**Ankle rehabilitation robot**

**Who and why**
- A rehabilitation clinic, with its research group, wants to train stiff and weak ankles. Therapists now do it by hand, which is tiring and leaves no record.
- They need a parallel robot whose footplate moves, assists or resists one foot. The patient sits, with the knee free to follow.
- Three robots a year.

**Movement**
- From level, each axis alone: toe up 25°, toe down 35°; sole in and out 15° each; toe in and out 15° each.
- 40°/s, and 10 N m about each axis.
- Solid limits must guard the ankle if the control fails.

**Load and duty**
- 300 N from the leg, up to 120 mm ahead of the turning centre.
- 1,000 N once, straight down over that centre.
- Half-hour sessions in a dry indoor room.

**Size**
- Within a 700 mm circle on the floor, cables apart.
- Sole at most 450 mm high when level.
- At most 40 kg, for two people to lift.
- Foot support at least 110 mm wide and 210 mm long ahead of a heel stop, with points for straps.

**Control and safety**
- The plate stays where it is in a power cut or after a stop. The therapist can then guide the foot back by hand.
- Joint positions are known at switch-on, without a homing move.
- The foot's forces and moments are recorded in every direction.
- The clinic's cabinet gives 48 V at 375 W, 24 V at 3 A and 5 V at 1 A. It reads SSI and RS-485.

**Upkeep and making**
- Wearing motor parts can be changed with the robot whole.
- Made by a small machine shop that cuts its own gears. Its smallest hobs are 30 to 32 mm across.
- One fitter builds each robot, without a measuring rig.

# The design

**What the foot asks**

I add 5° to each range so that an exercise never ends on a stop: 30° up, 40° down, 20° for the rest. Level, the foot's moment is 300 N × 120 mm = 36 N m. With the sole 109 mm above the turning centre, 40° of toe down moves the load to 120 cos 40° + 109 sin 40° = 162 mm, or 49 N m.

**Decisions**

1. **Three legs and a fixed strut.** Six legs could also shift the plate, which nobody asks for. Three more drives of roughly 6 kg each would pass 40 kg. A strut with a ball on top carries the weight, and three drives supply only moments.

2. **Cranks, not screw legs.** Balls 95 mm out rise and fall about 108 mm. With the sole at its 450 mm limit, an upright screw leg has under 260 mm at its shortest for that stroke, two joints, nut and bearings, and its motor swings with it. Cranks leave motors and leads still.

3. **Motors inside, cranks outside.** The drives point outward at -10°, 110° and 230°. The encoders end at 302 mm radius. Turned round, with the cranks in the same place, the 164 mm drives would end near 410 mm, outside the circle and the feet.

4. **Linkage.** The crank is 114 mm and the rod 236 mm between balls. Level, a rod has a lever of 68 mm about a tilt axis and 77 mm about its crank. So 36 N m / (1.5 × 68 mm) = 353 N in the worst rod, and 27 N m at its crank. At full toe down I estimate 47 N m.

5. **A drive the foot can turn back.** A single-start worm would lock against the therapist. Two spur stages, 12:65 and 14:68, give 26.3:1. A 2 N m brushed motor gives 2 × 26.3 × 0.94 = 49 N m; limited to 3 N m, it peaks at 74. A crank at 90°/s needs 395 rpm of the motor's 600. The last mesh carries 49 N m / 34 mm = 1,440 N, about 1,370 MPa on the flanks, so all gears are case-hardened 16MnCr5. The 74 N m peak makes that 1,680 MPa, above the 1,500 or so that such teeth bear without end, so their life at peak must be calculated. The rotor's pinion starts 9.1 mm from the seal's lip, because a 32 mm hob needs 8.4 mm to run out.

6. **Brakes.** The sole stands above its pivot and would topple without power. A spring-applied 3.2 N m brake on each rotor holds 84 N m at the crank. A shaft seal and a sealed bearing keep gear grease off it.

7. **Crank held on both sides.** A 6203 in the gear cover locates the shaft, and a 6201 floats in an outer bracket. Short of a stall, I estimate at most 4.0 kN on the 6203, which bears 4.75 at rest. A 14-bit absolute encoder on the shaft's end reads 0.02° steps and needs no homing.

8. **Rod joints with wide swing.** Common rod ends tilt too little for a stud that needs about 51°. A 26 mm ball on a 7 mm neck, in a bronze-lined cup, swings 54°. Stud and rod butt inside a threaded sleeve, so length needs no setting.

9. **Strut.** The slanted rods push its ball sideways, by an estimated 1.5 kN at worst, short of a stall. The ball is 167 mm above the hub's mouth: 1,470 N × 167 mm on a 20 mm shank gives 312 MPa. Quenched and tempered 42CrMo4 yields near 750 MPa, so it takes that at rest; a stall's push has still to be worked out. The shank is pressed 45 mm deep into a 97 mm hub.

10. **Stops at the ankle's own ball.** Crank stops cannot guard the foot: turned together, the cranks point the rods at the strut after about 29° of plate turn, where they lose their lever. So the ball's neck meets an egg-shaped mouth at 31° up, 41° down and 21° of lean, and a pin stops turn at 22° one way. The other way ends at the cranks' stops, just past 30°. Dowels and forked ends over cross pins place these stops without measuring.

11. **Force sensor under the sole.** Motor current would mix gear friction into the record. A 7075 flexure with four gauged beams sits between platform and footplate, read by one board over RS-485.

12. **Base.** A 15 mm aluminium plate, 500 mm across, takes the strut's moment. Three windows save about 1.7 kg. Along the toe, the feet's outline reaches 197 mm, beyond the load's 162.

13. **Crank guard.** The cranks come within 5 mm of the base and would crush the toes of the other foot. A wall of 2 mm aluminium, 672 mm across, keeps that foot out. It stands from 10 to 210 mm above the floor, and the cranks' balls rise to 184. Three bent arms carry it, and the cables leave through a notch where no crank swings.

**Making three a year**

- Castings and moulds do not pay, so housings, brackets and discs are turned or milled from 6061.
- The motor can is steel tube, because it also returns the magnets' flux.
- Base, platform and footplate are laser-cut, then drilled; anchors and the guard's arms are laser-cut and bent once. The guard is laser-cut, rolled and welded at its seam.
- Ball studs, pivot stud and pivot cup are hardened, then ground.
- The connector box is printed in PA12.
- Motors, brakes, encoders, bearings, seals, feet and screws are bought.

**Leads**

- Motor and brake leads run along the base to two different keyed sockets in one box.
- Each encoder and the force sensor has its own cable and keyed plug.

**Building and service**

1. Fit feet, dowels and mounts to the base.
2. Build each drive on the bench, lower it between strut position and mount, slide it outward into the mount and screw it on.
3. Add crank, outer bearing, bracket and encoder. A hole in the crank passes the driver to the bracket's screw.
4. Fit the connector box, then strut and pivot; the stud is screwed in until its fork shows, pinned and locked.
5. Lock each rod on the bench, then close its two cups.
6. Screw on platform, sensor and footplate from above. Store the encoder readings once, with the plate level.
7. Screw the guard's arms to the base, lower the guard over the footplate and screw it to them.
8. For new brushes, undo the guard's three screws and lift it off, then undo three nuts; the rear cap brings the brushes with it.

**Check against the brief**

- Ranges: met, each axis alone, by stops at 31°, 41°, 21° and 22°. Mixed poses have less.
- 40°/s: met by estimate. The crank turns at most about 1° per degree in the poses worked, so at 40 of its 90°/s; mixed poses to be tested.
- 10 N m: at the 22° turn stop the rods' lever is 13 mm, so each crank needs 20 N m of 49. Other axes to be tested.
- Solid limits: present at both ends of each axis; their strength against a runaway drive to be tested.
- 300 N: not shown. On single axes I estimate 47 N m of the rated 49, too close for an estimate: the sum must be done with joint friction, and the drive's torque measured. The worst mixed pose asks about 68 N m, which only the peak moves.
- 1,000 N: the strut sees 3 MPa and each foot about 23 kg of its 28. To be tested.
- Half-hour sessions: motor temperature to be tested.
- Dry room: met; housings close on plain spigots.
- Circle: met, 682 mm over the heads of the guard's screws. Sole: met, 398 mm.
- Mass: about 37 kg estimated with the crank guard but without its skirt; to be weighed with both. The guard's wall keeps hands from the base's rim, so it comes off before two people lift the robot.
- Foot support: met, 235 × 130 mm, with ten strap holes. Longer feet overhang the toe edge.
- Power cut: 84 N m holds the estimated 68. After a stop, 24 V to the brakes alone frees the plate; the hand force is to be tested. In a power cut nothing frees the brakes, so guiding back is missed. A 24 V, 2.1 A battery must feed them while the therapist holds a key. The freed plate would drop under the leg, so contacts must short the motors to slow it, at a speed to be worked out from the resistance of their windings. They drag on the therapist's hand too, so its force must be tested with the motors shorted.
- Position at switch-on: met, by absolute encoders that answer over SSI. Force record: sensor to be calibrated.
- Supply: 48 V × 7.8 A = 374 W, met. All three drives at their peak would draw 562 W, so the controller holds the sum of the amplifiers' currents to 7.8 A. In the worst mixed pose one drive takes 68 / 49 × 2.6 A = 3.6 A and leaves 4.2 A for the other two, which may slow mixed moves. The brakes take 2.1 A at 24 V, the sensors and controller 0.4 A at 5 V.
- Brush change: met by layout.
- Hobs: met. One fitter without a measuring rig: dowels, forks and butted rods set the positions; to be tried on the first robot.

**Weak spots**

- The slender strut gives: I estimate 2° of sag at 35° toe down with 300 N on the ball of the foot. The encoders miss it, so the controller must correct from the force sensor. Fatigue at the press fit needs a sum that counts its notch, then a test.
- The crank guard is open above, so keeping hands out is missed: they must stay clear, and so must a foot lifted over the wall. A soft skirt from the guard up to the platform must close the gap. Its cut has to be worked out, so that it follows every pose and no crank or rod catches it. It has to stay within the 700 mm circle and 40 kg, come off with the guard for new brushes, and be on when motor temperature is tested.
- The front rod passes its motor can with about 5 mm at 36° toe down and only 1 mm at the 41° stop, so no lead may lie there. The strut's give, up to 1,500 N × 0.0016 mm/N = 2.4 mm at its ball, may use up that 1 mm. The gap under load must be found before release, and the can or the stop altered if they touch.
- The controller must command ankle angles, not cranks singly, and must not stall a drive at full toe down, which would put up to 6 kN on its 6203. A failed controller can: at 6 / 4.75 = 1.26 times its static rating the bearing dents but still holds, and must then be changed.
- The turning centre is under the sole, so the leg has to follow the plate.

**Not in the model yet**

- Needed before release: the crank guard's skirt, brake battery and motor shorting.

design.py (build123d, millimetres) builds the pieces and their assembly, and ends with product, the parts list, where each made piece names the folder of its shop programs. Part 1 of 3:

FILE: design.py
"""Ankle rehabilitation robot: three geared cranks turn a footplate about the ball of a fixed strut."""
import math
from dataclasses import dataclass

from build123d import *


def polar(radius, angle):
    return (radius * math.cos(math.radians(angle)), radius * math.sin(math.radians(angle)))


def circle(radius, count, start=0):
    return [polar(radius, start + 360 * k / count) for k in range(count)]


def swung(spots, angles):
    """The spots, turned about the origin by each of the angles."""
    return [polar(math.hypot(x, y), math.degrees(math.atan2(y, x)) + a) for a in angles for x, y in spots]


def top(z):
    return Plane.XY.offset(z)


def bottom(z):
    return Plane((0, 0, z), (1, 0, 0), (0, 0, -1))


def radial(d, angle, z):
    """The plane that touches a diameter at an angle and a height."""
    return Plane((*polar(d / 2, angle), z), (0, 0, 1), (*polar(1, angle), 0))


PITCH = {3: 0.5, 4: 0.7, 5: 0.8, 6: 1, 8: 1.25, 10: 1.5, 12: 1.75}
CLEAR = {3: 3.4, 4: 4.5, 5: 5.5, 6: 6.6, 8: 9, 10: 10.5}
HEAD = {3: 5.5, 4: 7, 5: 8.5, 6: 10, 8: 13}
SINK = 2.24  # ISO 10642 head, in diameters


@dataclass
class Holes:
    """A pattern of holes that enter through a face. Spots are (x, y) of the piece on a top or bottom face."""

    face: Plane
    spots: list
    d: float
    depth: float
    kind: str = "drill"  # drill, ream or tap
    through: bool = True
    bore: tuple = None  # counterbore: diameter, depth
    sink: float = 0  # countersink's diameter
    pitch: float = 0

    @property
    def mouths(self):
        level = abs(self.face.z_dir.Z) > 0.999
        return [Vector(x, y, self.face.origin.Z) if level else self.face.from_local_coords((x, y)) for x, y in self.spots]

    @property
    def lead(self):
        return self.pitch or PITCH[self.d]

    @property
    def core(self):
        """Diameter of the drill."""
        return round(self.d - (self.lead if self.kind == "tap" else 0.2 if self.kind == "ream" else 0), 2)

    @property
    def drilled(self):
        """Depth of the full drill: a blind thread or reamed hole has room below it."""
        return self.depth + (0 if self.through or self.kind == "drill" else 0.5 if self.kind == "ream" else 2.5 * self.lead)


# ---- Fits (the allowance is on the shaft, but for dowels on the hole)
SEAT = 0.01  # k5 seat in a bearing's inner ring
PRESS, GROUND_PRESS = 0.04, 0.025  # turned seats, ground seats
DOWEL_PLAY = 0.1  # where a dowel only clocks a piece
SLIP = 0.04  # spigots
WIDE_SLIP = 0.1  # spigots over 80
HEX_SLIP = 0.08  # milled hexagon in the crank's broached hub; the set screw takes it up
EDGE = 0.5  # chamfer of edges and lead-ins
SHANK_RELIEF, SOCKET_RELIEF = (7.8, 2.5), (36.4, 3)  # at the ends of threads: diameter, width

# ---- Base
FOOT_D, FOOT_SOLE_D, FOOT_H, FOOT_R, FOOT_SPREAD = 25, 21, 10, 212, 24
FOOT_PLATE_D, FOOT_PLATE_T, FOOT_THREAD, FOOT_STUD_L = 23, 2, 6, 8  # the stud is cut short for a blind thread
BASE_D, BASE_EDGE = 500, 8
BASE_T = 15  # for the strut's moment; rim and windows are bevelled from below to the thin edge
BASE_TOP = FOOT_H + BASE_T
DRIVE_ANGLES = (-10, 110, 230)
WINDOW_L, WINDOW_W, WINDOW_R, WINDOW_CORNER = 170, 80, 176, 2
AXIS_H = 109  # crank axes above the base
PILOT_D, PILOT_L = 20, 3  # spigots in the middle of base and platform

# ---- Drive: stations are distances from the strut, along the drive
OFFSET = 15  # the motor's axis lies beside the crank's
DRIVE_D, CAP_D = 108, 100
STUB_AT, CAP_AT, CAN_AT, CASE_AT, RING_AT, MOUNT_AT, CRANK_AT, BRACKET_AT, ENCODER_AT = 41, 52, 61, 138, 197, 205, 218, 237, 264
CAN_SEAM_AT, CASE_SEAM_AT, SEAM_W, SEAM_DEPTH, SEAM_EDGE = 78, 188, 1, 0.4, 0.2
BEARINGS = {  # bore, outside, width, inner ring
    "6001": (12, 28, 8, 16.7), "6902": (15, 28, 7, 18.8), "6000": (10, 26, 8, 15.1), "6203": (17, 40, 12, 24.4), "6201": (12, 32, 10, 18.4)}
KEYS = {4: (8, 2.5, 1.8), 6: (16, 3.5, 2.8)}  # DIN 6885 by width: length, depth in the shaft, in the hub
STUB_BOSS_D, STUB_BOSS_L = 24, 3  # round the rotor's stub

# Motor; its steel can returns the magnets' flux together with the field ring's thin yoke
FIELD_D, FIELD_AT, FIELD_L, YOKE_D, POLE_D, POLES = 100, 79, 34, 92, 74, 6
ARMATURE_D, ARMATURE_AT, ARMATURE_L, ARMATURE_BORE, ARMATURE_SLOTS = 73, 80, 32, 18, 25
COMMUTATOR_D, COMMUTATOR_AT, COMMUTATOR_L, WINDING_L = 36, 66, 9, 5
CAN_BORE, SPIGOT_L, CAP_SPIGOT_L = 94, 4, 3
REAR_BEARING_AT, WAVE_H, FRONT_BEARING_AT = 56, 1.6, 137
REAR_BOSS_D, REAR_BOSS_L = 40, 1  # pilot of the brush ring
BRUSH_RING_AT, BRUSH_RING_T, BRUSH_Z, BRUSH_R, BRUSH_H = CAN_AT + CAP_SPIGOT_L, 2, 6.5, 30, 6.3
TIE_SPOTS, TIE_L, TIE_GRIP = circle(43, 3, 90), 95, 8  # studs: with their nuts off, the rear cap and its brushes come off in place
BRUSH_SCREW_SPOTS = circle(30, 2, 90)
LEAD_ANGLE, LEAD_D, BUSH_D, LEAD_SLEEVE_H = 50, 3, 6, 6
LEAD_SPOTS = [polar(BRUSH_R, LEAD_ANGLE), polar(BRUSH_R, 180 - LEAD_ANGLE)]

# Spring-applied brake between armature and gear case; its disc floats on a hexagon of the rotor shaft
BRAKE_D, BRAKE_L, BRAKE_BORE, BRAKE_SCREW_SPOTS = 71, 19, 24, circle(32.5, 3, 30)
BRAKE_AT = FRONT_BEARING_AT - BRAKE_L
DISC_D, DISC_Z, DISC_T, DISC_HEX, DISC_SEAT_D = 56, 2.5, 4, 17, 19
BRAKE_LEAD_R, BRAKE_LEAD_ANGLE, BRAKE_LEAD_Z = 41, 150, 6  # the lead runs back between two magnets
BRAKE_LEAD_SPOT = polar(BRAKE_LEAD_R, BRAKE_LEAD_ANGLE)
# A shaft seal 12 x 22 x 4 with its lip toward the gears, and a sealed bearing behind it, keep the grease from the brake. The seal goes in after the rotor,
# from the gear side: until then an anvil reaches the bearing's inner ring through its seat
SEAL_D, SEAL_BORE, SEAL_W, SEAL_AT, SEAL_RELIEF = 12, 22, 4, 145, 20

# Gearbox; all four gears are case-hardened
FIRST_MODULE, SECOND_MODULE, FIRST_SHIFT, SECOND_SHIFT, BACKLASH = 0.7, 1, 0.4, 0.3, 0.08  # shifts and backlash in modules
ROTOR_TEETH, COUNTER_TEETH, PINION_TEETH, OUTPUT_TEETH = 12, 65, 14, 68
MODULE = {ROTOR_TEETH: FIRST_MODULE, COUNTER_TEETH: FIRST_MODULE, PINION_TEETH: SECOND_MODULE, OUTPUT_TEETH: SECOND_MODULE}
SHIFT = {ROTOR_TEETH: FIRST_SHIFT, COUNTER_TEETH: -FIRST_SHIFT, PINION_TEETH: SECOND_SHIFT, OUTPUT_TEETH: -SECOND_SHIFT}
FIRST_CENTRES, SECOND_CENTRES = FIRST_MODULE * (ROTOR_TEETH + COUNTER_TEETH) / 2, SECOND_MODULE * (PINION_TEETH + OUTPUT_TEETH) / 2
COUNTER_ANGLE = -math.degrees(math.acos((SECOND_CENTRES**2 - FIRST_CENTRES**2 - OFFSET**2) / (2 * FIRST_CENTRES * OFFSET)))
COUNTER_SPOT, OUTPUT_SPOT = polar(FIRST_CENTRES, COUNTER_ANGLE), (-OFFSET, 0)  # from the motor's axis
FLOOR_AT, COVER_AT, COVER_D = 153, 182, 104
ROTOR_PINION_AT, ROTOR_END_AT, COUNTER_GEAR_AT, COUNTER_PINION_AT, COUNTER_SEAT_D = 157, 165, 155, 165, 12  # a hob of up to 32 runs out short of the seal's lip
ROTOR_RUN_OUT_AT, ROTOR_RUN_OUT_D, RUN_OUT_D = 152.5, 7.2, 12  # beside each pinion, under its roots; the rotor's rises in a cone that leads the seal on
OUTPUT_AT, OUTPUT_GEAR_AT, OUTPUT_TEETH_W, GEAR_BORE, COLLAR_AT, COLLAR_D, OUTPUT_BEARING_AT = 165, 166, 15, 20, 182.5, 22.5, 183.5
HUB_HEX, HUB_SEAT_D, JOURNAL_END_AT, OUTPUT_END_AT, STUB_D, FLAT, FLAT_AT = 15, 16.9, 247.5, 253.5, 6, 0.5, 249
ROTOR_KEY_AT, COUNTER_KEY_AT, GEAR_KEY_AT = ARMATURE_AT + ARMATURE_L / 2, 160, 174
CLIP_T, CLIP_SLOT, CLIP_GROOVE = 1, 1.1, {17: 16.2}  # DIN 471
COVER_SCREW_R, WHEEL_ROOM = 47, 0.8
COVER_DOWEL_SPOT = polar(COVER_SCREW_R, 34)
COUNTER_BORE, COUNTER_RELIEF, COUNTER_W, END_PLAY = BEARINGS["6000"][1], 20, BEARINGS["6000"][2], 0.3
# The 6203 bears 4.75 kN at rest; under the working load, or against a stop, it gets 4 kN at the most
OUTPUT_BORE, OUTPUT_RELIEF, OUTPUT_W, BRACKET_BORE = BEARINGS["6203"][1], 34, BEARINGS["6203"][2], BEARINGS["6201"][1]
CRANK_RANGE, OVERRUN = [-27, 34], 0.5  # what the ankle's range asks of a crank, and how far beyond it the stop pin's groove ends
CRANK_REACH = (CRANK_RANGE[1], 27, 32)  # the pivot's stops end the upper travel of the second and third crank sooner
STOP_R, STOP_D, STOP_L, STOP_GROOVE_W, STOP_GROOVE_H = 26, 6, 16, 6.5, 4.5
STOP_HOLE_D = 5.98  # the m6 pin is pressed into it
STOP_ANGLE = 45  # the pin stands near the mesh, so that at a stop it takes the tooth force off the 6203

COVER_SCREW_SPOTS = [polar(COVER_SCREW_R, a) for a in range(-119, 130, 62)]
RING_D, RING_SCREW_SPOTS = 80, circle(33, 5, 10)
RING_PILOT_D, RING_BORE, RING_RECESS = 30, 18, 2
DRIVE_SCREW_SPOTS = circle(23, 4, 45)
DRIVE_DOWEL_SPOT = (0, -33)  # from the cover through the ring into the mount: it places the crank's stops

# ---- Uprights and encoder
UPRIGHT_W, UPRIGHT_T, LUG_T = 58, 12, 10
MOUNT_LUG, BRACKET_LUG = 23, BRACKET_AT - MOUNT_AT - UPRIGHT_T  # the bracket's lug butts on the mount
MOUNT_SCREW_X, MOUNT_SCREW_Z = 19, -13
BRACKET_SCREW_X, BRACKET_SCREW_Z = 22, -10.5
DOWEL_X, BRACKET_DOWEL_SPOTS = 20, [(x, LUG_T / 2 - AXIS_H) for x in (-12, 12)]
DOWEL_SLOT_W, DOWEL_SLOT_L = 5 + DOWEL_PLAY, 6  # the bracket's second dowel only clocks it, in a slot that points at the first
ADAPTER_AT = BRACKET_AT + UPRIGHT_T
ADAPTER_D, ADAPTER_FLANGE_D, ADAPTER_FLANGE_T = 42, 56, 4
ADAPTER_ROOM, ADAPTER_WALL, ADAPTER_SPIGOT = 37, 4, 1.5
ADAPTER_SCREW_SPOTS = circle(24.5, 4, 45)
ENCODER_D, ENCODER_L, ENCODER_CAP_L, ENCODER_PILOT_D, ENCODER_PILOT_L = 40, 38, 8, 20, 5
ENCODER_SCREW_SPOTS = circle(15, 3, 90)  # three M3 on 30: the flange of the 40 mm encoder
MAGNET_D, MAGNET_GAP, MAGNET_SCREW_Z = 12, 1, 4  # the encoder reads a magnet on the shaft's stub across this gap
MAGNET_L = ENCODER_AT - ENCODER_PILOT_L - MAGNET_GAP - JOURNAL_END_AT

# ---- Ball joints of the rods, all six alike; the origin is the ball's centre and the mouth looks along +z
BALL_D, BALL_PLAY, NECK_D, MOUTH_ANGLE = 26, 0.06, 7, 70  # the stud swings 54 degrees each way
SOCKET_CAP_D, SOCKET_CAP_SKIRT = 44, 11
SOCKET_THREAD, SOCKET_PITCH, SOCKET_THREAD_L = 36, 1.5, 9
SOCKET_D, SOCKET_H, SOCKET_FLATS, SHANK_D, SHANK_L = 33, 22, 27, 10, 14.5
BALL_SEAT_D, BALL_SEAT_H, BALL_SEAT_BORE, SOCKET_DEPTH = 30, 11, 18, 14
ROD_D, STUD_L, NUT_AT, NUT_H, SLEEVE_D, SLEEVE_L, ROD_L, ROD_THREAD_L = 12, 41, 17, 10.8, 18, 30, 154, 32
ROD_SPAN = ROD_L + 2 * STUD_L  # from ball to ball: both studs butt on the rod
ROD_FLATS, FLATS_L = 10, 12
SLEEVE_FLATS, STUD_HEX, STUD_HEX_DEPTH, HOOK_HOLE_D = 16, 5, 4.5, 3  # for spanner, key and hook spanner

# ---- Platform
PLATFORM_Z, PLATFORM_D, PLATFORM_T = 327, 256, 10
UPPER_BALL, ANCHOR_DROP, ANCHOR_ANGLE, ANCHOR_TILT = (95, 4), 33, -45, 41  # in the drive's own directions, and under the platform
ANCHOR_SCREWS, NUT_WINDOW_D, NUT_WINDOW_SPOT = [(12, -4), (28, -7)], 20, (-19, -2)  # along and across each anchor, from its ball
ANCHOR_W, ANCHOR_T, ANCHOR_BEND_R, ANCHOR_END = 28, 6, 6, 38

# ---- Crank
CRANK_R, CRANK_BALL_AT = 114, 219
ROD_RISE = math.sqrt(ROD_SPAN**2 - math.dist(UPPER_BALL, (CRANK_BALL_AT, -CRANK_R)) ** 2)
LOWER_BALL = (-CRANK_R, PLATFORM_Z - ANCHOR_DROP - ROD_RISE - BASE_TOP - AXIS_H, CRANK_BALL_AT)  # beside the crank's axis, just below it, and its station
HUB_D, HUB_L, ARM_W, ARM_ROOT_H, PAD_D, PAD_T, PAD_KNEE, PAD_BLEND, PAD_TILT = 32, 18, 17, 20, 32, 14, 20, 34, 27
HUB_EDGE, PAD_BEVEL = 0.3, 3

# ---- Strut: the slanted rods push its ball sideways, with 1.5 kN at the most, so it is a cantilever with a tall hub and no step at the hub's mouth.
# It runs in one piece up to the nut. The pivot's stud is screwed into its head, where the moment is small, and the nut clamps the sleeve on its hexagon.
STRUT_D, STRUT_NUT_AT, STRUT_NUT_H, STRUT_NUT_FLATS, STRUT_SLEEVE_D = 20, 20, 7, 22, 22
STRUT_FLANGE_D, STRUT_FLANGE_T = 60, 10
STRUT_HUB_D, STRUT_HUB_H, STRUT_HUB_TAPER, STRUT_HUB_BORE, STRUT_SCREW_R = 36, 97, 6, 14, 23.5
STRUT_GRIP, STRUT_BLEND, STRUT_THREAD, STRUT_PITCH, STRUT_THREAD_L, STRUT_HEAD_GAP = 45, 0.8, 16, 1, 16, 0.5
STRUT_SCREW_SPOTS, STRUT_DOWEL_SPOT = circle(STRUT_SCREW_R, 6, 50), polar(STRUT_SCREW_R, 80)
# A dowel clocks the flange, and strut and stud each have a forked end over a cross pin: so the stop of turn stands within 1 degree
CROSS_PIN_D, CROSS_HOLE_D, STRUT_PIN_L, CROSS_PIN_AT, FORK_DEPTH = 5, 4.98, 30, 3, 6.5  # the last two from the forked end
FORK_W = CROSS_PIN_D + DOWEL_PLAY

# ---- Pivot
# The origin is the ball's centre. The ball's neck meets the cup's egg-shaped mouth at the ends of tilt and lean; a pin in the cup meets the wall of a
# pocket in the ball at the near end of turn, 7 degrees before the rods point at the strut and lose their lever, and 5 where axes mix.
ANKLE = {"tilt": [-31, 41], "lean": [-21, 21], "turn": [-22, 30]}  # toe up and down, sole in and out, toe in and out
PIVOT_Z, PIVOT_BALL_D, PIVOT_NECK_D, PIVOT_SHOULDER, PIVOT_STUD_L = 289, 34, 14, 19, 41.5  # a little under the rods' balls, which keeps their lever at toe down
CUP_D, CUP_TOP, CUP_UNDERSIDE, CUP_NOSE_Z, CUP_NOSE_D, CUP_NOSE_ROOT_D = 56, 12, -6, -14, 28, 41
PIVOT_SEAT_D, PIVOT_SEAT_Z, PIVOT_SEAT_TOP, PIVOT_SEAT_BORE = 38, 5, 19, 12
TWIST_PIN_AT, POCKET_ANGLE, POCKET_CONE_AT, POCKET_FLOOR = 12, 30, 9, 7.5  # from the centre; the pin swings so many degrees off the pocket's axis
MOUTH_TAPER = 2.5  # a side, toward the toe: where toe down mixes with lean and turn, the rods would lose their lever too
TWIST_PIN_ANGLE = 120  # the side of the ball that the rods' push leaves unloaded
POCKET_TURN = TWIST_PIN_ANGLE + ANKLE["turn"][0] + POCKET_ANGLE  # the cross pins lie square to this, in the strut's neutral plane
BOSS_D, CLOCKED = 62, (0, 90, 180, 260)  # one screw stands out of step, so cup and boss go on one way only
BOSS_SCREW_SPOTS, CUP_SCREW_SPOTS = swung([(20, 0)], CLOCKED), swung([polar(23.5, 55)], CLOCKED)

# ---- Force sensor and footplate
SENSOR_D, SENSOR_H, HOUSING_H, SENSOR_GAP, MARK_D = 96, 53, 33, 1, 3
FLEXURE_D, FLEXURE_AT, FLEXURE_T, FLEXURE_HUB_D, SENSOR_ROOM, BEAM_W, BEAM_ROOT = 86, 23, 10, 36, 66, 7, 3.5
HUB_SCREW_SPOTS, HUB_DOWEL_SPOT, HUB_PILOT_D = circle(12, 4, 45), (12, 0), 10
FLEXURE_SCREW_SPOTS, SENSOR_SCREW_SPOTS = [swung([(38, 0)], (a, 180 - a, 180 + a, -a)) for a in (54, 36)]
SENSOR_DOWEL_SPOT, GLAND_Z, GLAND_FLAT, GLAND_SEAT_D = (-39, 0), 15, 1.5, 20
BOARD_D, BOARD_T, BOARD_AT, BOARD_SCREW_SPOTS, BOARD_ROOM, SENSOR_FLOOR = 64, 1.6, 8.5, circle(27.5, 3, 30), 48, 4
BOARD_HOLE_D, BOARD_PLUG_SPOTS, BOARD_INLET_SPOT, GAUGE_R = 3.2, circle(19, 4, 45), (0, 24), 23.5
BLADE_T, BLADE_SLOT_W, BLADE_ANGLE = 1.5, 4, 22  # each beam ends on a thin blade, so that it bends as a cantilever
CAP_RECESS, CAP_RECESS_D, CAP_HUB_D = 6.5, 88, 34  # over the flexure's screws
FOOTPLATE_W, FOOTPLATE_T, HEEL_X, TOE_X, TOE_CORNER, SOLE_EDGE = 130, 8, -98, 177, 3, 1
FOOTPLATE_SCREW_SPOTS = circle(37.5, 6)
STRAP_HOLE_D, STRAP_SPOTS = 5, [(32 + 33 * k, y) for y in (-58, 58) for k in range(5)]
POST_X, POST_D, POST_H = -64, 12, 45

# ---- Connector box: a hood on the base behind the first motor; x points to the window there
BOX_X, BOX_Y, BOX_H, BOX_WALL, BOX_CORNER = (96, 134), (-66, -6), 32, 2, 3
BOX_EAR_SPOTS, BOX_EAR_D, BOX_EAR_T = [(128, -72), (128, 0)], 11, 4
BUNDLE_X, BUNDLE_PITCH, INLET_Z = 104, 3.2, 15.5  # the leads enter under its end walls; height of the sockets
INLETS = {  # keyed round panel sockets, M20x1 and M16x1: y, thread, flange, front, back, solder cups, bore, nut, pins' circle, pins, a pin
    "Motor": (-50, 20, 24, 13, 8.5, 5, 17, 23, 11, 6, 1.5), "Brake": (-21, 16, 19, 11.5, 7.5, 4.5, 13.2, 18, 7.6, 8, 1)}
EARTH_LUGS = [(80, -22, 90), (125, -90, -60)]  # ring terminals on the base: x, y, and the way that each points

# ---- Crank guard: a rolled wall on three bent arms; the cables leave through its notch, where no crank swings
GUARD_D, GUARD_T, GUARD_H, GUARD_NOTCH, GUARD_NOTCH_H = 672, 2, 200, (-2, 50), 30
GUARD_ANGLES = [a + 70 for a in DRIVE_ANGLES]
GUARD_ARM_W, GUARD_ARM_T, GUARD_ARM_H, GUARD_ARM_BEND_R, GUARD_ARM_FROM, GUARD_SCREW_Z = 20, 5, 28, 5, 222, 20
GUARD_ARM_SCREWS = [(229, 0), (240.5, 0)]  # on the base's rim, outside the windows
GUARD_ARM_END = math.sqrt((GUARD_D / 2 - GUARD_T) ** 2 - GUARD_ARM_W**2 / 4)  # the arm's two edges touch the wall


# ---- Sections of the turned pieces: corners (diameter, z, chamfer) from the bore at the lower end, outward and up.
# A fourth number is the radius of an arc about the origin, on to the next corner.
def section(*corners):
    """The corners as (radius, z, arc), with their chamfers cut."""
    spots = [Vector(c[0] / 2, c[1]) for c in corners]
    out = []
    for k, (here, corner) in enumerate(zip(spots, corners)):
        size, arc = (*corner[2:], 0, 0)[:2]
        cut = [here + (other - here).normalized() * size for other in (spots[k - 1], spots[(k + 1) % len(spots)])] if size else [here]
        out += [(p.X, p.Y, arc) for p in cut]
    return out


def tip_d(teeth):
    return MODULE[teeth] * (teeth + 2 + 2 * SHIFT[teeth])


def seam(z):
    """A seam line round a housing."""
    floor = DRIVE_D - 2 * SEAM_DEPTH
    return (DRIVE_D, z - SEAM_W / 2, SEAM_EDGE), (floor, z - SEAM_W / 2), (floor, z + SEAM_W / 2), (DRIVE_D, z + SEAM_W / 2, SEAM_EDGE)


def ball_stud(ball_d, flat_d, neck_d, shoulder, blend, thread_d, length, lead):
    r = ball_d / 2
    pole, neck = -math.sqrt(r**2 - flat_d**2 / 4), math.sqrt(r**2 - neck_d**2 / 4)
    return section((0, pole), (flat_d, pole, 0, r), (ball_d, 0, 0, r), (neck_d, neck), (neck_d, shoulder, blend), (thread_d, shoulder), (thread_d, length, lead), (0, length))


def nut_blank(d, flats, height):
    rise = 0.058 * flats
    return section((d, 0), (flats, 0), (1.2 * flats, rise), (1.2 * flats, height - rise), (flats, height), (d, height))


def from_station(at, *corners):
    return section(*[(c[0], c[1] - at, *c[2:]) for c in corners])


CAN = from_station(
    CAN_AT, (CAN_BORE, CAN_AT, EDGE), (DRIVE_D, CAN_AT, EDGE), *seam(CAN_SEAM_AT), (DRIVE_D, CASE_AT, EDGE),
    (FIELD_D, CASE_AT, EDGE), (FIELD_D, FIELD_AT), (CAN_BORE, FIELD_AT))
ROTOR_BORE, REAR_SEAT_END, FRONT_SEAT_END = BEARINGS["6001"][1], REAR_BEARING_AT + BEARINGS["6001"][2], FRONT_BEARING_AT + BEARINGS["6902"][2]
REAR_CAP = from_station(
    CAP_AT, (13, CAP_AT - STUB_BOSS_L, EDGE), (STUB_BOSS_D, CAP_AT - STUB_BOSS_L, EDGE), (STUB_BOSS_D, CAP_AT), (CAP_D, CAP_AT, 1), (CAP_D, CAN_AT),
    (CAN_BORE - WIDE_SLIP, CAN_AT), (CAN_BORE - WIDE_SLIP, BRUSH_RING_AT, EDGE), (REAR_BOSS_D, BRUSH_RING_AT), (REAR_BOSS_D, BRUSH_RING_AT + REAR_BOSS_L, 0.3),
    (ROTOR_BORE, BRUSH_RING_AT + REAR_BOSS_L, EDGE), (ROTOR_BORE, REAR_BEARING_AT - WAVE_H), (13, REAR_BEARING_AT - WAVE_H))
CASE = from_station(
    CASE_AT, (BRAKE_D, CASE_AT - SPIGOT_L, EDGE), (FIELD_D - WIDE_SLIP, CASE_AT - SPIGOT_L, EDGE), (FIELD_D - WIDE_SLIP, CASE_AT), (DRIVE_D, CASE_AT, EDGE),
    *seam(CASE_SEAM_AT), (DRIVE_D, RING_AT, EDGE), (COVER_D, RING_AT, 0.3), (COVER_D, COVER_AT), (SEAL_BORE, COVER_AT), (SEAL_BORE, SEAL_AT),
    (SEAL_RELIEF, SEAL_AT), (SEAL_RELIEF, FRONT_SEAT_END), (ROTOR_BORE, FRONT_SEAT_END), (ROTOR_BORE, FRONT_BEARING_AT, EDGE), (BRAKE_D, FRONT_BEARING_AT))
COVER_T, RING_T, RING_SPIGOT = RING_AT - COVER_AT, MOUNT_AT - RING_AT, RING_AT - OUTPUT_BEARING_AT - OUTPUT_W
COVER = section((0, 0), (COVER_D - WIDE_SLIP, 0, EDGE), (COVER_D - WIDE_SLIP, COVER_T, 0.3), (0, COVER_T))
RING = section(
    (OUTPUT_RELIEF, -RING_SPIGOT), (OUTPUT_BORE - SLIP, -RING_SPIGOT, 0.3), (OUTPUT_BORE - SLIP, 0), (RING_D, 0, EDGE), (RING_D, RING_T, 1), (RING_PILOT_D - SLIP, RING_T),
    (RING_PILOT_D - SLIP, RING_T + PILOT_L, EDGE), (RING_BORE, RING_T + PILOT_L, EDGE), (RING_BORE, RING_RECESS), (OUTPUT_RELIEF, RING_RECESS))
ROTOR_SHAFT = from_station(
    STUB_AT, (0, STUB_AT), (11.9, STUB_AT, EDGE), (11.9, REAR_BEARING_AT - 1), (12 + SEAT, REAR_BEARING_AT), (12 + SEAT, REAR_SEAT_END),
    (ARMATURE_BORE + GROUND_PRESS, REAR_SEAT_END, 0.8), (ARMATURE_BORE + GROUND_PRESS, ARMATURE_AT + ARMATURE_L), (22, ARMATURE_AT + ARMATURE_L, 0.3),
    (22, BRAKE_AT, 0.3), (DISC_SEAT_D, BRAKE_AT), (DISC_SEAT_D, FRONT_BEARING_AT, EDGE), (15 + SEAT, FRONT_BEARING_AT), (15 + SEAT, FRONT_SEAT_END, 0.3),
    (SEAL_D, FRONT_SEAT_END), (SEAL_D, SEAL_AT + SEAL_W), (ROTOR_RUN_OUT_D, ROTOR_RUN_OUT_AT), (ROTOR_RUN_OUT_D, ROTOR_PINION_AT),
    (tip_d(ROTOR_TEETH), ROTOR_PINION_AT), (tip_d(ROTOR_TEETH), ROTOR_END_AT, 0.3), (0, ROTOR_END_AT))
COUNTER_AT = FLOOR_AT - COUNTER_W
COUNTERSHAFT = from_station(
    COUNTER_AT, (0, COUNTER_AT), (10 + SEAT / 2, COUNTER_AT, EDGE), (10 + SEAT / 2, FLOOR_AT), (COUNTER_SEAT_D + GROUND_PRESS, FLOOR_AT, 0.3),
    (COUNTER_SEAT_D + GROUND_PRESS, COUNTER_PINION_AT), (tip_d(PINION_TEETH), COUNTER_PINION_AT, 0.3), (tip_d(PINION_TEETH), COVER_AT - 1, 0.3),
    (RUN_OUT_D, COVER_AT - 1), (RUN_OUT_D, COVER_AT), (10 + SEAT / 2, COVER_AT), (10 + SEAT / 2, COVER_AT + COUNTER_W, EDGE), (0, COVER_AT + COUNTER_W))
COUNTER_GEAR_W, OUTPUT_GEAR_L = COUNTER_PINION_AT - COUNTER_GEAR_AT, COLLAR_AT - OUTPUT_GEAR_AT
COUNTER_GEAR = section(
    (COUNTER_SEAT_D, 0, EDGE), (tip_d(COUNTER_TEETH), 0, 0.3), (tip_d(COUNTER_TEETH), COUNTER_GEAR_W, 0.3), (COUNTER_SEAT_D, COUNTER_GEAR_W, EDGE))
OUTPUT_GEAR = section(
    (GEAR_BORE, 0, 0.3), (tip_d(OUTPUT_TEETH), 0, 0.3), (tip_d(OUTPUT_TEETH), OUTPUT_TEETH_W, 0.3), (28, OUTPUT_TEETH_W),
    (28, OUTPUT_GEAR_L, EDGE), (GEAR_BORE, OUTPUT_GEAR_L, EDGE))
BEARING_GROOVE_AT = OUTPUT_BEARING_AT + OUTPUT_W
OUTPUT_SHAFT = from_station(
    OUTPUT_AT, (0, OUTPUT_AT), (GEAR_BORE + PRESS, OUTPUT_AT, 0.8), (GEAR_BORE + PRESS, COLLAR_AT), (COLLAR_D, COLLAR_AT), (COLLAR_D, OUTPUT_BEARING_AT),
    (17 + SEAT, OUTPUT_BEARING_AT), (17 + SEAT, BEARING_GROOVE_AT), (CLIP_GROOVE[17], BEARING_GROOVE_AT), (CLIP_GROOVE[17], BEARING_GROOVE_AT + CLIP_SLOT),
    (HUB_SEAT_D, BEARING_GROOVE_AT + CLIP_SLOT), (HUB_SEAT_D, BRACKET_AT, EDGE), (12 + SEAT, BRACKET_AT),
    (12 + SEAT, JOURNAL_END_AT, EDGE), (STUB_D - 0.02, JOURNAL_END_AT), (STUB_D - 0.02, OUTPUT_END_AT, 0.3), (0, OUTPUT_END_AT))
ADAPTER_L = ENCODER_AT - ADAPTER_AT
ADAPTER = section(
    (ADAPTER_ROOM, -ADAPTER_SPIGOT + 0.2), (ADAPTER_D - SLIP, -ADAPTER_SPIGOT + 0.2, 0.3), (ADAPTER_D - SLIP, 0), (ADAPTER_FLANGE_D, 0, 0.3),
    (ADAPTER_FLANGE_D, ADAPTER_FLANGE_T, EDGE), (ADAPTER_D, ADAPTER_FLANGE_T), (ADAPTER_D, ADAPTER_L, EDGE), (ENCODER_PILOT_D, ADAPTER_L, EDGE),
    (ENCODER_PILOT_D, ADAPTER_L - ADAPTER_WALL), (ADAPTER_ROOM, ADAPTER_L - ADAPTER_WALL))

CUP_R = (BALL_D + BALL_PLAY) / 2
MOUTH_Z, MOUTH_R = polar(CUP_R, MOUTH_ANGLE)
POLE_FLAT_D, STUD_SHOULDER, NECK_BLEND = 8, NUT_AT - 1, 0.8
STUD = ball_stud(BALL_D, POLE_FLAT_D, NECK_D, STUD_SHOULDER, NECK_BLEND, ROD_D, STUD_L, 1.2)
POLE_Z = STUD[0][1]
BALL_SEAT = section(
    (BALL_SEAT_BORE, -BALL_SEAT_H), (BALL_SEAT_D - SLIP, -BALL_SEAT_H, EDGE), (BALL_SEAT_D - SLIP, 0), (2 * CUP_R, 0, 0, CUP_R),
    (BALL_SEAT_BORE, -math.sqrt(CUP_R**2 - BALL_SEAT_BORE**2 / 4)))
SOCKET_CAP = section(
    (SOCKET_THREAD, -SOCKET_CAP_SKIRT, 0.3), (SOCKET_CAP_D, -SOCKET_CAP_SKIRT, 1), (SOCKET_CAP_D, 0), (SOCKET_CAP_D - 4, 1.8), (2 * MOUTH_R + 2, MOUTH_Z),
    (2 * MOUTH_R, MOUTH_Z, 0, CUP_R), (2 * CUP_R, 0), (SOCKET_RELIEF[0], 0), (SOCKET_RELIEF[0], -SOCKET_RELIEF[1]), (SOCKET_THREAD, -SOCKET_RELIEF[1]))
SOCKET = section(
    (0, -SOCKET_H - SHANK_L), (SHANK_D, -SOCKET_H - SHANK_L, 1), (SHANK_D, -SOCKET_H - SHANK_RELIEF[1]), (SHANK_RELIEF[0], -SOCKET_H - SHANK_RELIEF[1]), (SHANK_RELIEF[0], -SOCKET_H),
    (SOCKET_D, -SOCKET_H, 1.5), (SOCKET_D, -SOCKET_THREAD_L), (SOCKET_THREAD, -SOCKET_THREAD_L), (SOCKET_THREAD, 0, 1),
    (BALL_SEAT_D, 0, 0.3), (BALL_SEAT_D, -BALL_SEAT_H), (BALL_SEAT_BORE, -BALL_SEAT_H), (BALL_SEAT_BORE, -SOCKET_DEPTH), (0, -SOCKET_DEPTH))
SLEEVE = section((ROD_D, 0), (SLEEVE_D, 0, EDGE), (SLEEVE_D, SLEEVE_L, EDGE), (ROD_D, SLEEVE_L))
ROD = section((0, 0), (ROD_D, 0, 1.2), (ROD_D, ROD_L, 1.2), (0, ROD_L))
STRUT_AT = BASE_TOP + STRUT_HUB_H - STRUT_GRIP
STRUT_L = PIVOT_Z - STRUT_NUT_AT - STRUT_NUT_H - STRUT_HEAD_GAP - STRUT_AT
STRUT_SLEEVE_AT = STRUT_L + STRUT_HEAD_GAP - SLEEVE_L
STRUT_HEX_AT, STUD_PIN_AT = STRUT_SLEEVE_AT - STRUT_NUT_H, PIVOT_Z - PIVOT_STUD_L + CROSS_PIN_AT - STRUT_AT
STRUT_NUT = nut_blank(STRUT_THREAD, STRUT_NUT_FLATS, STRUT_NUT_H)
STRUT = section(
    (0, 0), (STRUT_D + GROUND_PRESS, 0, 1), (STRUT_D + GROUND_PRESS, STRUT_HEX_AT, STRUT_BLEND), *[(2 * r, STRUT_HEX_AT + z) for r, z, _ in STRUT_NUT[1:-1]],
    (STRUT_D - WIDE_SLIP, STRUT_SLEEVE_AT), (STRUT_D - WIDE_SLIP, STRUT_L, EDGE), (0, STRUT_L))
STRUT_FLANGE = section(
    (STRUT_HUB_BORE, -PILOT_L), (PILOT_D - SLIP, -PILOT_L, EDGE), (PILOT_D - SLIP, 0), (STRUT_FLANGE_D, 0, EDGE), (STRUT_FLANGE_D, STRUT_FLANGE_T, 1),
    (STRUT_HUB_D, STRUT_FLANGE_T), (STRUT_HUB_D, STRUT_HUB_H - STRUT_HUB_TAPER), (STRUT_HUB_D - 2 * STRUT_HUB_TAPER, STRUT_HUB_H), (STRUT_D, STRUT_HUB_H, EDGE),
    (STRUT_D, STRUT_HUB_H - STRUT_GRIP), (STRUT_HUB_BORE, STRUT_HUB_H - STRUT_GRIP))
STRUT_SLEEVE = section((STRUT_D, 0), (STRUT_SLEEVE_D, 0), (STRUT_SLEEVE_D, SLEEVE_L), (STRUT_D, SLEEVE_L))
PIVOT_STUD = ball_stud(PIVOT_BALL_D, POLE_FLAT_D, PIVOT_NECK_D, PIVOT_SHOULDER, NECK_BLEND, STRUT_THREAD, PIVOT_STUD_L, 0.7)
PIVOT_R = (PIVOT_BALL_D + BALL_PLAY) / 2


def pivot_cup(leave=0):
    """leave: on the faces inside, for the grinder."""
    r, seat = PIVOT_R - leave, PIVOT_SEAT_D - 2 * leave
    return section(
        (2 * math.sqrt(r**2 - CUP_NOSE_Z**2), CUP_NOSE_Z), (CUP_NOSE_D, CUP_NOSE_Z), (CUP_NOSE_ROOT_D, CUP_UNDERSIDE), (CUP_D, CUP_UNDERSIDE, 1), (CUP_D, CUP_TOP, EDGE),
        (seat, CUP_TOP, EDGE), (seat, PIVOT_SEAT_Z), (2 * r, PIVOT_SEAT_Z, 0.3), (2 * r, 0, 0, r))


PIVOT_SEAT = section(
    (2 * math.sqrt(PIVOT_R**2 - PIVOT_SEAT_Z**2), PIVOT_SEAT_Z), (PIVOT_SEAT_D - SLIP, PIVOT_SEAT_Z, 0.3), (PIVOT_SEAT_D - SLIP, PIVOT_SEAT_TOP, EDGE),
    (PIVOT_SEAT_BORE, PIVOT_SEAT_TOP), (PIVOT_SEAT_BORE, math.sqrt(PIVOT_R**2 - PIVOT_SEAT_BORE**2 / 4), 0, PIVOT_R))
BOSS_H, BOSS_RECESS = PLATFORM_Z - PIVOT_Z - CUP_TOP, PIVOT_SEAT_TOP - CUP_TOP
BOSS = section(
    (PIVOT_SEAT_D, 0, EDGE), (BOSS_D, 0, 1), (BOSS_D, BOSS_H, EDGE), (PILOT_D - SLIP, BOSS_H), (PILOT_D - SLIP, BOSS_H + PILOT_L, EDGE), (0, BOSS_H + PILOT_L),
    (0, BOSS_RECESS), (PIVOT_SEAT_D, BOSS_RECESS))
HOUSING = section(
    (0, -PILOT_L), (PILOT_D - SLIP, -PILOT_L, EDGE), (PILOT_D - SLIP, 0), (SENSOR_D, 0, EDGE), (SENSOR_D, HOUSING_H, 0.3), (FLEXURE_D, HOUSING_H, EDGE),
    (FLEXURE_D, FLEXURE_AT), (SENSOR_ROOM, FLEXURE_AT, BLADE_T + 0.3), (SENSOR_ROOM, BOARD_AT), (BOARD_ROOM, BOARD_AT), (BOARD_ROOM, SENSOR_FLOOR), (0, SENSOR_FLOOR))
FLEXURE = section((HUB_PILOT_D, 0, 0.3), (FLEXURE_D - WIDE_SLIP, 0, EDGE), (FLEXURE_D - WIDE_SLIP, FLEXURE_T, EDGE), (HUB_PILOT_D, FLEXURE_T, EDGE))
SENSOR_CAP_AT = FLEXURE_AT + FLEXURE_T
SENSOR_CAP_H, SKIRT_Z = SENSOR_H - SENSOR_CAP_AT, HOUSING_H + SENSOR_GAP - SENSOR_CAP_AT
SENSOR_CAP = section(
    (0, -PILOT_L), (HUB_PILOT_D - SLIP, -PILOT_L, EDGE), (HUB_PILOT_D - SLIP, 0), (CAP_HUB_D, 0), (CAP_HUB_D, SKIRT_Z),
    (SENSOR_D, SKIRT_Z, 0.3), (SENSOR_D, SENSOR_CAP_H, EDGE), (0, SENSOR_CAP_H))
POST = section((0, 0), (POST_D, 0, 0.3), (POST_D, POST_H, 1.5), (0, POST_H))

# ---- Hole patterns
UNDERSIDE = Plane((0, -AXIS_H, 0), (1, 0, 0), (0, -1, 0))  # of an upright; its spots are (x, z)
BOX_ANGLE = DRIVE_ANGLES[0] + 60
FOOT_SPOTS = swung([polar(FOOT_R, -FOOT_SPREAD), polar(FOOT_R, FOOT_SPREAD)], DRIVE_ANGLES)
BASE_HOLES = [
    Holes(top(BASE_T), [(0, 0)], PILOT_D, BASE_T, "ream"),
    Holes(top(BASE_T), STRUT_SCREW_SPOTS, 6, BASE_T, "tap"),
    Holes(top(BASE_T), swung([(MOUNT_AT + MOUNT_SCREW_Z, y) for y in (-MOUNT_SCREW_X, MOUNT_SCREW_X)], DRIVE_ANGLES), 8, BASE_T, "tap"),
    Holes(top(BASE_T), swung([(MOUNT_AT + UPRIGHT_T / 2, y) for y in (-DOWEL_X, DOWEL_X)], DRIVE_ANGLES), 5, 5, "ream", False),
    Holes(top(BASE_T), swung([(BRACKET_AT + BRACKET_SCREW_Z, y) for y in (-BRACKET_SCREW_X, BRACKET_SCREW_X)], DRIVE_ANGLES), 6, BASE_T, "tap"),
    Holes(top(BASE_T), swung(BOX_EAR_SPOTS, [BOX_ANGLE]), 4, 9.5, "tap", False),
    Holes(top(BASE_T), swung([lug[:2] for lug in EARTH_LUGS], [BOX_ANGLE]), 5, 9.5, "tap", False),
    Holes(top(BASE_T), [STRUT_DOWEL_SPOT], 5, 6, "ream", False),
    Holes(bottom(0), FOOT_SPOTS, FOOT_THREAD, FOOT_STUD_L + 1, "tap", False),
    Holes(top(BASE_T), swung(GUARD_ARM_SCREWS, GUARD_ANGLES), 5, 9.5, "tap", False)]
MOUNT_HOLES = [
    Holes(top(UPRIGHT_T), DRIVE_SCREW_SPOTS, CLEAR[5], UPRIGHT_T, bore=(9.5, 5.5)),
    Holes(top(UPRIGHT_T), BRACKET_DOWEL_SPOTS, 5, 6, "ream", False)]
MOUNT_DRIVE_DOWEL_HOLE = Holes(bottom(0), [DRIVE_DOWEL_SPOT], 5 + DOWEL_PLAY, 7, through=False)
MOUNT_LUG_HOLES = Holes(UNDERSIDE, [(x, MOUNT_SCREW_Z) for x in (-MOUNT_SCREW_X, MOUNT_SCREW_X)], CLEAR[8], LUG_T)
MOUNT_DOWEL_HOLES = Holes(UNDERSIDE, [(x, UPRIGHT_T / 2) for x in (-DOWEL_X, DOWEL_X)], 5 + DOWEL_PLAY, 6, through=False)
BRACKET_HOLES = Holes(top(UPRIGHT_T), ADAPTER_SCREW_SPOTS, 3, 7.5, "tap", False)
BRACKET_DOWEL_HOLE = Holes(bottom(-BRACKET_LUG), BRACKET_DOWEL_SPOTS[:1], 5, 7, "ream", False)  # it lines its bore up with the mount's
BRACKET_LUG_HOLES = Holes(UNDERSIDE, [(x, BRACKET_SCREW_Z) for x in (-BRACKET_SCREW_X, BRACKET_SCREW_X)], CLEAR[6], LUG_T)
REAR_CAP_T = BRUSH_RING_AT - CAP_AT
REAR_CAP_HOLES = [
    Holes(top(REAR_CAP_T), TIE_SPOTS, CLEAR[4], REAR_CAP_T),
    Holes(top(REAR_CAP_T), [*LEAD_SPOTS, BRAKE_LEAD_SPOT], BUSH_D, REAR_CAP_T),
    Holes(top(REAR_CAP_T), BRUSH_SCREW_SPOTS, 3, 7, "tap", False)]
CASE_REAR_HOLES = [
    Holes(bottom(-SPIGOT_L), TIE_SPOTS, 4, TIE_GRIP + 1.5, "tap", False),
    Holes(bottom(FRONT_BEARING_AT - CASE_AT), BRAKE_SCREW_SPOTS, 3, 7.5, "tap", False)]
CASE_HOLES = [
    Holes(top(COVER_AT - CASE_AT), COVER_SCREW_SPOTS, 4, 11, "tap", False),
    Holes(top(COVER_AT - CASE_AT), [COVER_DOWEL_SPOT], 4, 6, "ream", False)]
BRAKE_HOLES = Holes(bottom(0), BRAKE_SCREW_SPOTS, CLEAR[3], BRAKE_L, bore=(6.5, 5))
COVER_HOLES = [
    Holes(top(COVER_T), COVER_SCREW_SPOTS, CLEAR[4], COVER_T, bore=(7.5, 4.4)),
    Holes(top(COVER_T), [(x - OFFSET, y) for x, y in RING_SCREW_SPOTS], 4, 9.6, "tap", False),
    Holes(top(COVER_T), [(DRIVE_DOWEL_SPOT[0] - OFFSET, DRIVE_DOWEL_SPOT[1])], 5, 10, "ream", False)]
COVER_DOWEL_HOLE = Holes(bottom(0), [COVER_DOWEL_SPOT], 4, 7, "ream", False)
STOP_PIN_HOLE = Holes(top(OUTPUT_TEETH_W), [polar(STOP_R, STOP_ANGLE)], STOP_HOLE_D, 11, "ream", False)
RING_HOLES = [
    Holes(top(RING_T), RING_SCREW_SPOTS, CLEAR[4], RING_T, bore=(8, 4.2)),
    Holes(top(RING_T), DRIVE_SCREW_SPOTS, 5, RING_T, "tap"),
    Holes(top(RING_T), [DRIVE_DOWEL_SPOT], 5 + DOWEL_PLAY, RING_T)]
ADAPTER_HOLES = [
    Holes(bottom(0), ADAPTER_SCREW_SPOTS, CLEAR[3], ADAPTER_FLANGE_T),
    Holes(bottom(ADAPTER_L - ADAPTER_WALL), ENCODER_SCREW_SPOTS, CLEAR[3], ADAPTER_WALL)]
ENCODER_HOLES = Holes(bottom(0), ENCODER_SCREW_SPOTS, 3, 7)
MAGNET_HOLE = Holes(Plane.YZ.offset(MAGNET_D / 2), [(0, MAGNET_SCREW_Z)], 3, (MAGNET_D - STUB_D) / 2 + FLAT)
# The pad under a crank's socket: z is the socket's axis, x runs toward the hub
PAD = Plane((*LOWER_BALL[:2], LOWER_BALL[2] - CRANK_AT), (*polar(1, -PAD_TILT), 0), (*polar(1, 90 - PAD_TILT), 0))
PAD_HOLE = Holes(PAD.offset(-SOCKET_H), [(0, 0)], SHANK_D, PAD_T, "tap")
HUB_SCREW_HOLE = Holes(Plane.YZ.offset(HUB_D / 2), [(0, HUB_L / 2)], 6, (HUB_D - HUB_HEX) / 2 + EDGE, "tap")
# A driver reaches the bracket's screw under the arm through this hole
DRIVER_HOLE = Holes(Plane.ZX.offset(HUB_D / 2), [(BRACKET_AT + BRACKET_SCREW_Z - CRANK_AT, -BRACKET_SCREW_X)], 7, HUB_D + 6)
STUD_KEY_HOLE = Holes(bottom(POLE_Z), [(0, 0)], STUD_HEX, STUD_HEX_DEPTH + 1.5, through=False)
HOOK_HOLES = [Holes(Plane((way * SOCKET_CAP_D / 2, 0, 1 - SOCKET_CAP_SKIRT / 2), z_dir=(way, 0, 0)), [(0, 0)], HOOK_HOLE_D, 2, through=False) for way in (-1, 1)]
STRUT_FLANGE_HOLES = Holes(top(STRUT_FLANGE_T), STRUT_SCREW_SPOTS, CLEAR[6], STRUT_FLANGE_T)
STRUT_FLANGE_DOWEL_HOLE = Holes(bottom(0), [STRUT_DOWEL_SPOT], 5 + DOWEL_PLAY, 7, through=False)
STRUT_PIN_HOLE = Holes(radial(STRUT_HUB_D, POCKET_TURN + 90, STRUT_HUB_H - STRUT_GRIP + CROSS_PIN_AT), [(0, 0)], CROSS_PIN_D, STRUT_HUB_D, "ream")

STRUT_HEAD_HOLE = Holes(top(STRUT_L), [(0, 0)], STRUT_THREAD, STRUT_THREAD_L, "tap", False, pitch=STRUT_PITCH)
STUD_PIN_HOLE = Holes(radial(STRUT_D, 90, STUD_PIN_AT), [(0, 0)], CROSS_HOLE_D, STRUT_D, "ream")
STRUT_SLEEVE_HOLE = Holes(radial(STRUT_SLEEVE_D, 90, STUD_PIN_AT - STRUT_SLEEVE_AT), [(0, 0)], CLEAR[5], STRUT_SLEEVE_D)  # the stud's pin passes through it
CUP_HOLES = Holes(top(CUP_TOP), CUP_SCREW_SPOTS, 4, 9.5, "tap", False)
TWIST_PIN_HOLE = Holes(radial(CUP_D, TWIST_PIN_ANGLE, 0), [(0, 0)], STOP_HOLE_D, CUP_D / 2 - PIVOT_R + 1, "ream")
BOSS_HOLES = [
    Holes(top(BOSS_H), BOSS_SCREW_SPOTS, 5, 11.5, "tap", False),
    Holes(top(BOSS_H), CUP_SCREW_SPOTS, CLEAR[4], BOSS_H, bore=(8, 9))]


def on_anchors(spots):
    """Spots of an anchor, on the platform."""
    return swung([(UPPER_BALL[0] + x, UPPER_BALL[1] + y) for x, y in swung(spots, [ANCHOR_ANGLE])], DRIVE_ANGLES)


PLATFORM_HOLES = [
    Holes(top(PLATFORM_T), [(0, 0)], PILOT_D, PLATFORM_T, "ream"),
    Holes(top(PLATFORM_T), [SENSOR_DOWEL_SPOT], 5, 6, "ream", False),
    Holes(top(PLATFORM_T), on_anchors(ANCHOR_SCREWS) + BOSS_SCREW_SPOTS, CLEAR[5], PLATFORM_T, sink=SINK * 5),
    Holes(top(PLATFORM_T), SENSOR_SCREW_SPOTS, 5, PLATFORM_T, "tap")]
ANCHOR_SEAT = Plane((0, 0, 0), (polar(1, ANCHOR_TILT)[0], 0, polar(1, ANCHOR_TILT)[1]), (-polar(1, ANCHOR_TILT)[1], 0, polar(1, ANCHOR_TILT)[0]))
ANCHOR_HOLES = [
    Holes(top(ANCHOR_DROP), ANCHOR_SCREWS, 5, ANCHOR_T, "tap"),
    Holes(ANCHOR_SEAT.offset(SOCKET_H + ANCHOR_T), [(0, 0)], CLEAR[10], ANCHOR_T)]
HOUSING_HOLES = [
    Holes(top(FLEXURE_AT), FLEXURE_SCREW_SPOTS, 5, 11.5, "tap", False),
    Holes(top(BOARD_AT), BOARD_SCREW_SPOTS, 3, 5.5, "tap", False),
    Holes(top(FLEXURE_AT), SENSOR_SCREW_SPOTS, CLEAR[5], FLEXURE_AT)]
HOUSING_DOWEL_HOLE = Holes(bottom(0), [SENSOR_DOWEL_SPOT], 5 + DOWEL_PLAY, 7, through=False)
GLAND_HOLE = Holes(Plane.ZX.offset(SENSOR_D / 2 - GLAND_FLAT), [(GLAND_Z, 0)], 12, (SENSOR_D - SENSOR_ROOM) / 2 - GLAND_FLAT + 0.6, "tap", pitch=1.5)
MARK_HOLE = Holes(Plane.XZ.offset(SENSOR_D / 2), [(0, HOUSING_H - 3)], MARK_D, 2, through=False)
FLEXURE_HOLES = [
    Holes(top(FLEXURE_T), FLEXURE_SCREW_SPOTS + SENSOR_SCREW_SPOTS, CLEAR[5], FLEXURE_T),
    Holes(top(FLEXURE_T), HUB_SCREW_SPOTS, 5, FLEXURE_T, "tap"),
    Holes(top(FLEXURE_T), [HUB_DOWEL_SPOT], 4, 6, "ream", False)]
SENSOR_CAP_HOLES = [
    Holes(top(SENSOR_CAP_H), HUB_SCREW_SPOTS, CLEAR[5], SENSOR_CAP_H, bore=(10, 9.5)),
    Holes(top(SENSOR_CAP_H), FOOTPLATE_SCREW_SPOTS, 5, SENSOR_CAP_H - CAP_RECESS, "tap"),
    Holes(top(SENSOR_CAP_H), SENSOR_SCREW_SPOTS, 10, SENSOR_CAP_H - CAP_RECESS)]  # the sensor's screws drop through these
SENSOR_CAP_DOWEL_HOLE = Holes(bottom(0), [HUB_DOWEL_SPOT], 4 + DOWEL_PLAY, 7, through=False)
FOOTPLATE_HOLES = [
    Holes(top(FOOTPLATE_T), FOOTPLATE_SCREW_SPOTS, CLEAR[5], FOOTPLATE_T, sink=SINK * 5),
    Holes(top(FOOTPLATE_T), STRAP_SPOTS, STRAP_HOLE_D, FOOTPLATE_T)]
FOOTPLATE_UNDER_HOLE = Holes(bottom(0), [(POST_X, 0)], CLEAR[6], FOOTPLATE_T, sink=SINK * 6)
POST_HOLE = Holes(bottom(0), [(0, 0)], 6, 14, "tap", False)
BOX_HOLES = Holes(top(BOX_EAR_T), BOX_EAR_SPOTS, CLEAR[4], BOX_EAR_T)
GUARD_HOLES = [Holes(radial(GUARD_D, a, BASE_T + GUARD_SCREW_Z), [(0, 0)], CLEAR[5], GUARD_T + 1) for a in GUARD_ANGLES]
GUARD_ARM_HOLES = Holes(top(GUARD_ARM_T), GUARD_ARM_SCREWS, CLEAR[5], GUARD_ARM_T)
GUARD_ARM_END_HOLE = Holes(Plane.YZ.offset(GUARD_ARM_END), [(0, GUARD_SCREW_Z)], 5, GUARD_ARM_T, "tap")

# ---- Features that many pieces share; they work on the open BuildPart
DOWN, UP = (Align.CENTER, Align.CENTER, Align.MAX), (Align.CENTER, Align.CENTER, Align.MIN)


def drill(*patterns):
    for holes in patterns:
        with Locations(*[Plane(mouth, z_dir=holes.face.z_dir) for mouth in holes.mouths]):
            Cylinder(holes.d / 2, holes.depth, align=DOWN, mode=Mode.SUBTRACT)
            if holes.drilled > holes.depth:
                Cylinder(holes.core / 2, holes.drilled, align=DOWN, mode=Mode.SUBTRACT)
            if holes.bore:
                Cylinder(holes.bore[0] / 2, holes.bore[1], align=DOWN, mode=Mode.SUBTRACT)
            if holes.sink:
                Cone(holes.d / 2, holes.sink / 2, (holes.sink - holes.d) / 2, align=DOWN, mode=Mode.SUBTRACT)


def pocket(spot, z, d, depth, way=DOWN):
    with Locations((*spot, z)):
        Cylinder(d / 2, depth, align=way, mode=Mode.SUBTRACT)


def lead_in(spot, z, d, way=DOWN, size=EDGE):
    with Locations((*spot, z)):
        Cone(*((d / 2, d / 2 + size) if way == DOWN else (d / 2 + size, d / 2)), size, align=way, mode=Mode.SUBTRACT)


def half_section(corners):
    with BuildSketch(Plane.XZ, mode=Mode.PRIVATE) as half:
        with BuildLine():
            for (r0, z0, arc), (r1, z1, _) in zip(corners, corners[1:] + corners[:1]):
                if arc:
                    ThreePointArc((r0, z0), Vector(r0 + r1, z0 + z1).normalized() * arc, (r1, z1))
                else:
                    Line((r0, z0), (r1, z1))
        make_face()
    return half.sketch


def turned(corners):
    revolve(half_section(corners), axis=Axis.Z)


def tooth_gaps(teeth):
    """The gaps of an involute wheel of 20 degrees, with a tooth on +x."""
    module, pressure = MODULE[teeth], math.radians(20)
    pitch_r = module * teeth / 2
    base_r, root_r, outer_r = pitch_r * math.cos(pressure), tip_d(teeth) / 2 - 2.25 * module, tip_d(teeth) / 2 + 0.1 * module
    width = module * (math.pi / 2 - 2 * SHIFT[teeth] * math.tan(pressure) + BACKLASH)

    def flank(r):
        roll = math.acos(min(base_r / r, 1))
        half = width / (2 * pitch_r) - (math.tan(pressure) - pressure) + math.tan(roll) - roll
        return Vector(*polar(r, math.degrees(half)))

    low_r = max(base_r, root_r + 0.3 * module)
    side = [flank(low_r + (outer_r - low_r) * k / 3) for k in range(4)]
    floor = Vector(root_r, side[0].Y * root_r / low_r - 0.15 * module)
    other = [Vector(p.X, -p.Y) for p in side]
    with BuildSketch(mode=Mode.PRIVATE) as gap:
        with BuildLine():
            Spline(*side)
            Spline(*other)
            Polyline(side[0], floor, (floor.X, -floor.Y), other[0])
            Polyline(side[-1], (outer_r + module, 0), other[-1])
        make_face()
    return [Rot(0, 0, 360 * (k + 0.5) / teeth) * gap.face() for k in range(teeth)]


def hob(teeth, z0, z1):
    extrude([Pos(0, 0, z0) * gap for gap in tooth_gaps(teeth)], amount=z1 - z0, dir=(0, 0, 1), mode=Mode.SUBTRACT)


def keyseat(width, shaft_d, z):
    """A DIN 6885 keyway in a shaft, facing +x, with its middle at z."""
    length, depth, _ = KEYS[width]
    with BuildSketch(Plane.YZ.offset(shaft_d / 2 - depth), mode=Mode.PRIVATE) as slot:
        with Locations((0, z)):
            SlotOverall(length, width, rotation=90)
    extrude(slot.sketch, amount=depth + 0.1, mode=Mode.SUBTRACT)


def keyway(width, bore, z0, z1):
    """A DIN 6885 keyway through a hub, toward +x."""
    with Locations((0, 0, z0)):
        Box(bore / 2 + KEYS[width][2], width, z1 - z0, align=(Align.MIN, Align.CENTER, Align.MIN), mode=Mode.SUBTRACT)


def flat(x, z0, z1, way=1):
    """A flat that faces along x."""
    with Locations((way * (x + 10), 0, z0)):
        Box(20, 60, z1 - z0, align=UP, mode=Mode.SUBTRACT)


def spanner_flats(flats, middle):
    for way in (-1, 1):
        flat(flats / 2, middle - FLATS_L / 2, middle + FLATS_L / 2, way)


def hexagon(flats):
    """With flats that face along x."""
    with BuildSketch(mode=Mode.PRIVATE) as outline:
        RegularPolygon(flats / 2, 6, major_radius=False, rotation=30)
    return outline.sketch


def hex_flats(flats, z0, z1):
    """Six flats on a shaft."""
    with BuildSketch(top(z0), mode=Mode.PRIVATE) as waste:
        Circle(flats)
        add(hexagon(flats), mode=Mode.SUBTRACT)
    extrude(waste.sketch, amount=z1 - z0, dir=(0, 0, 1), mode=Mode.SUBTRACT)


def hex_hole(flats, z0, z1):
    extrude(Pos(0, 0, z0) * hexagon(flats), amount=z1 - z0, dir=(0, 0, 1), mode=Mode.SUBTRACT)


# ---- Base and uprights
def base_outline():
    with BuildSketch() as disc:
        Circle(BASE_D / 2)
        with PolarLocations(WINDOW_R, 3, DRIVE_ANGLES[0] + 60):
            RectangleRounded(WINDOW_W, WINDOW_L, WINDOW_CORNER, mode=Mode.SUBTRACT)
    return disc.sketch
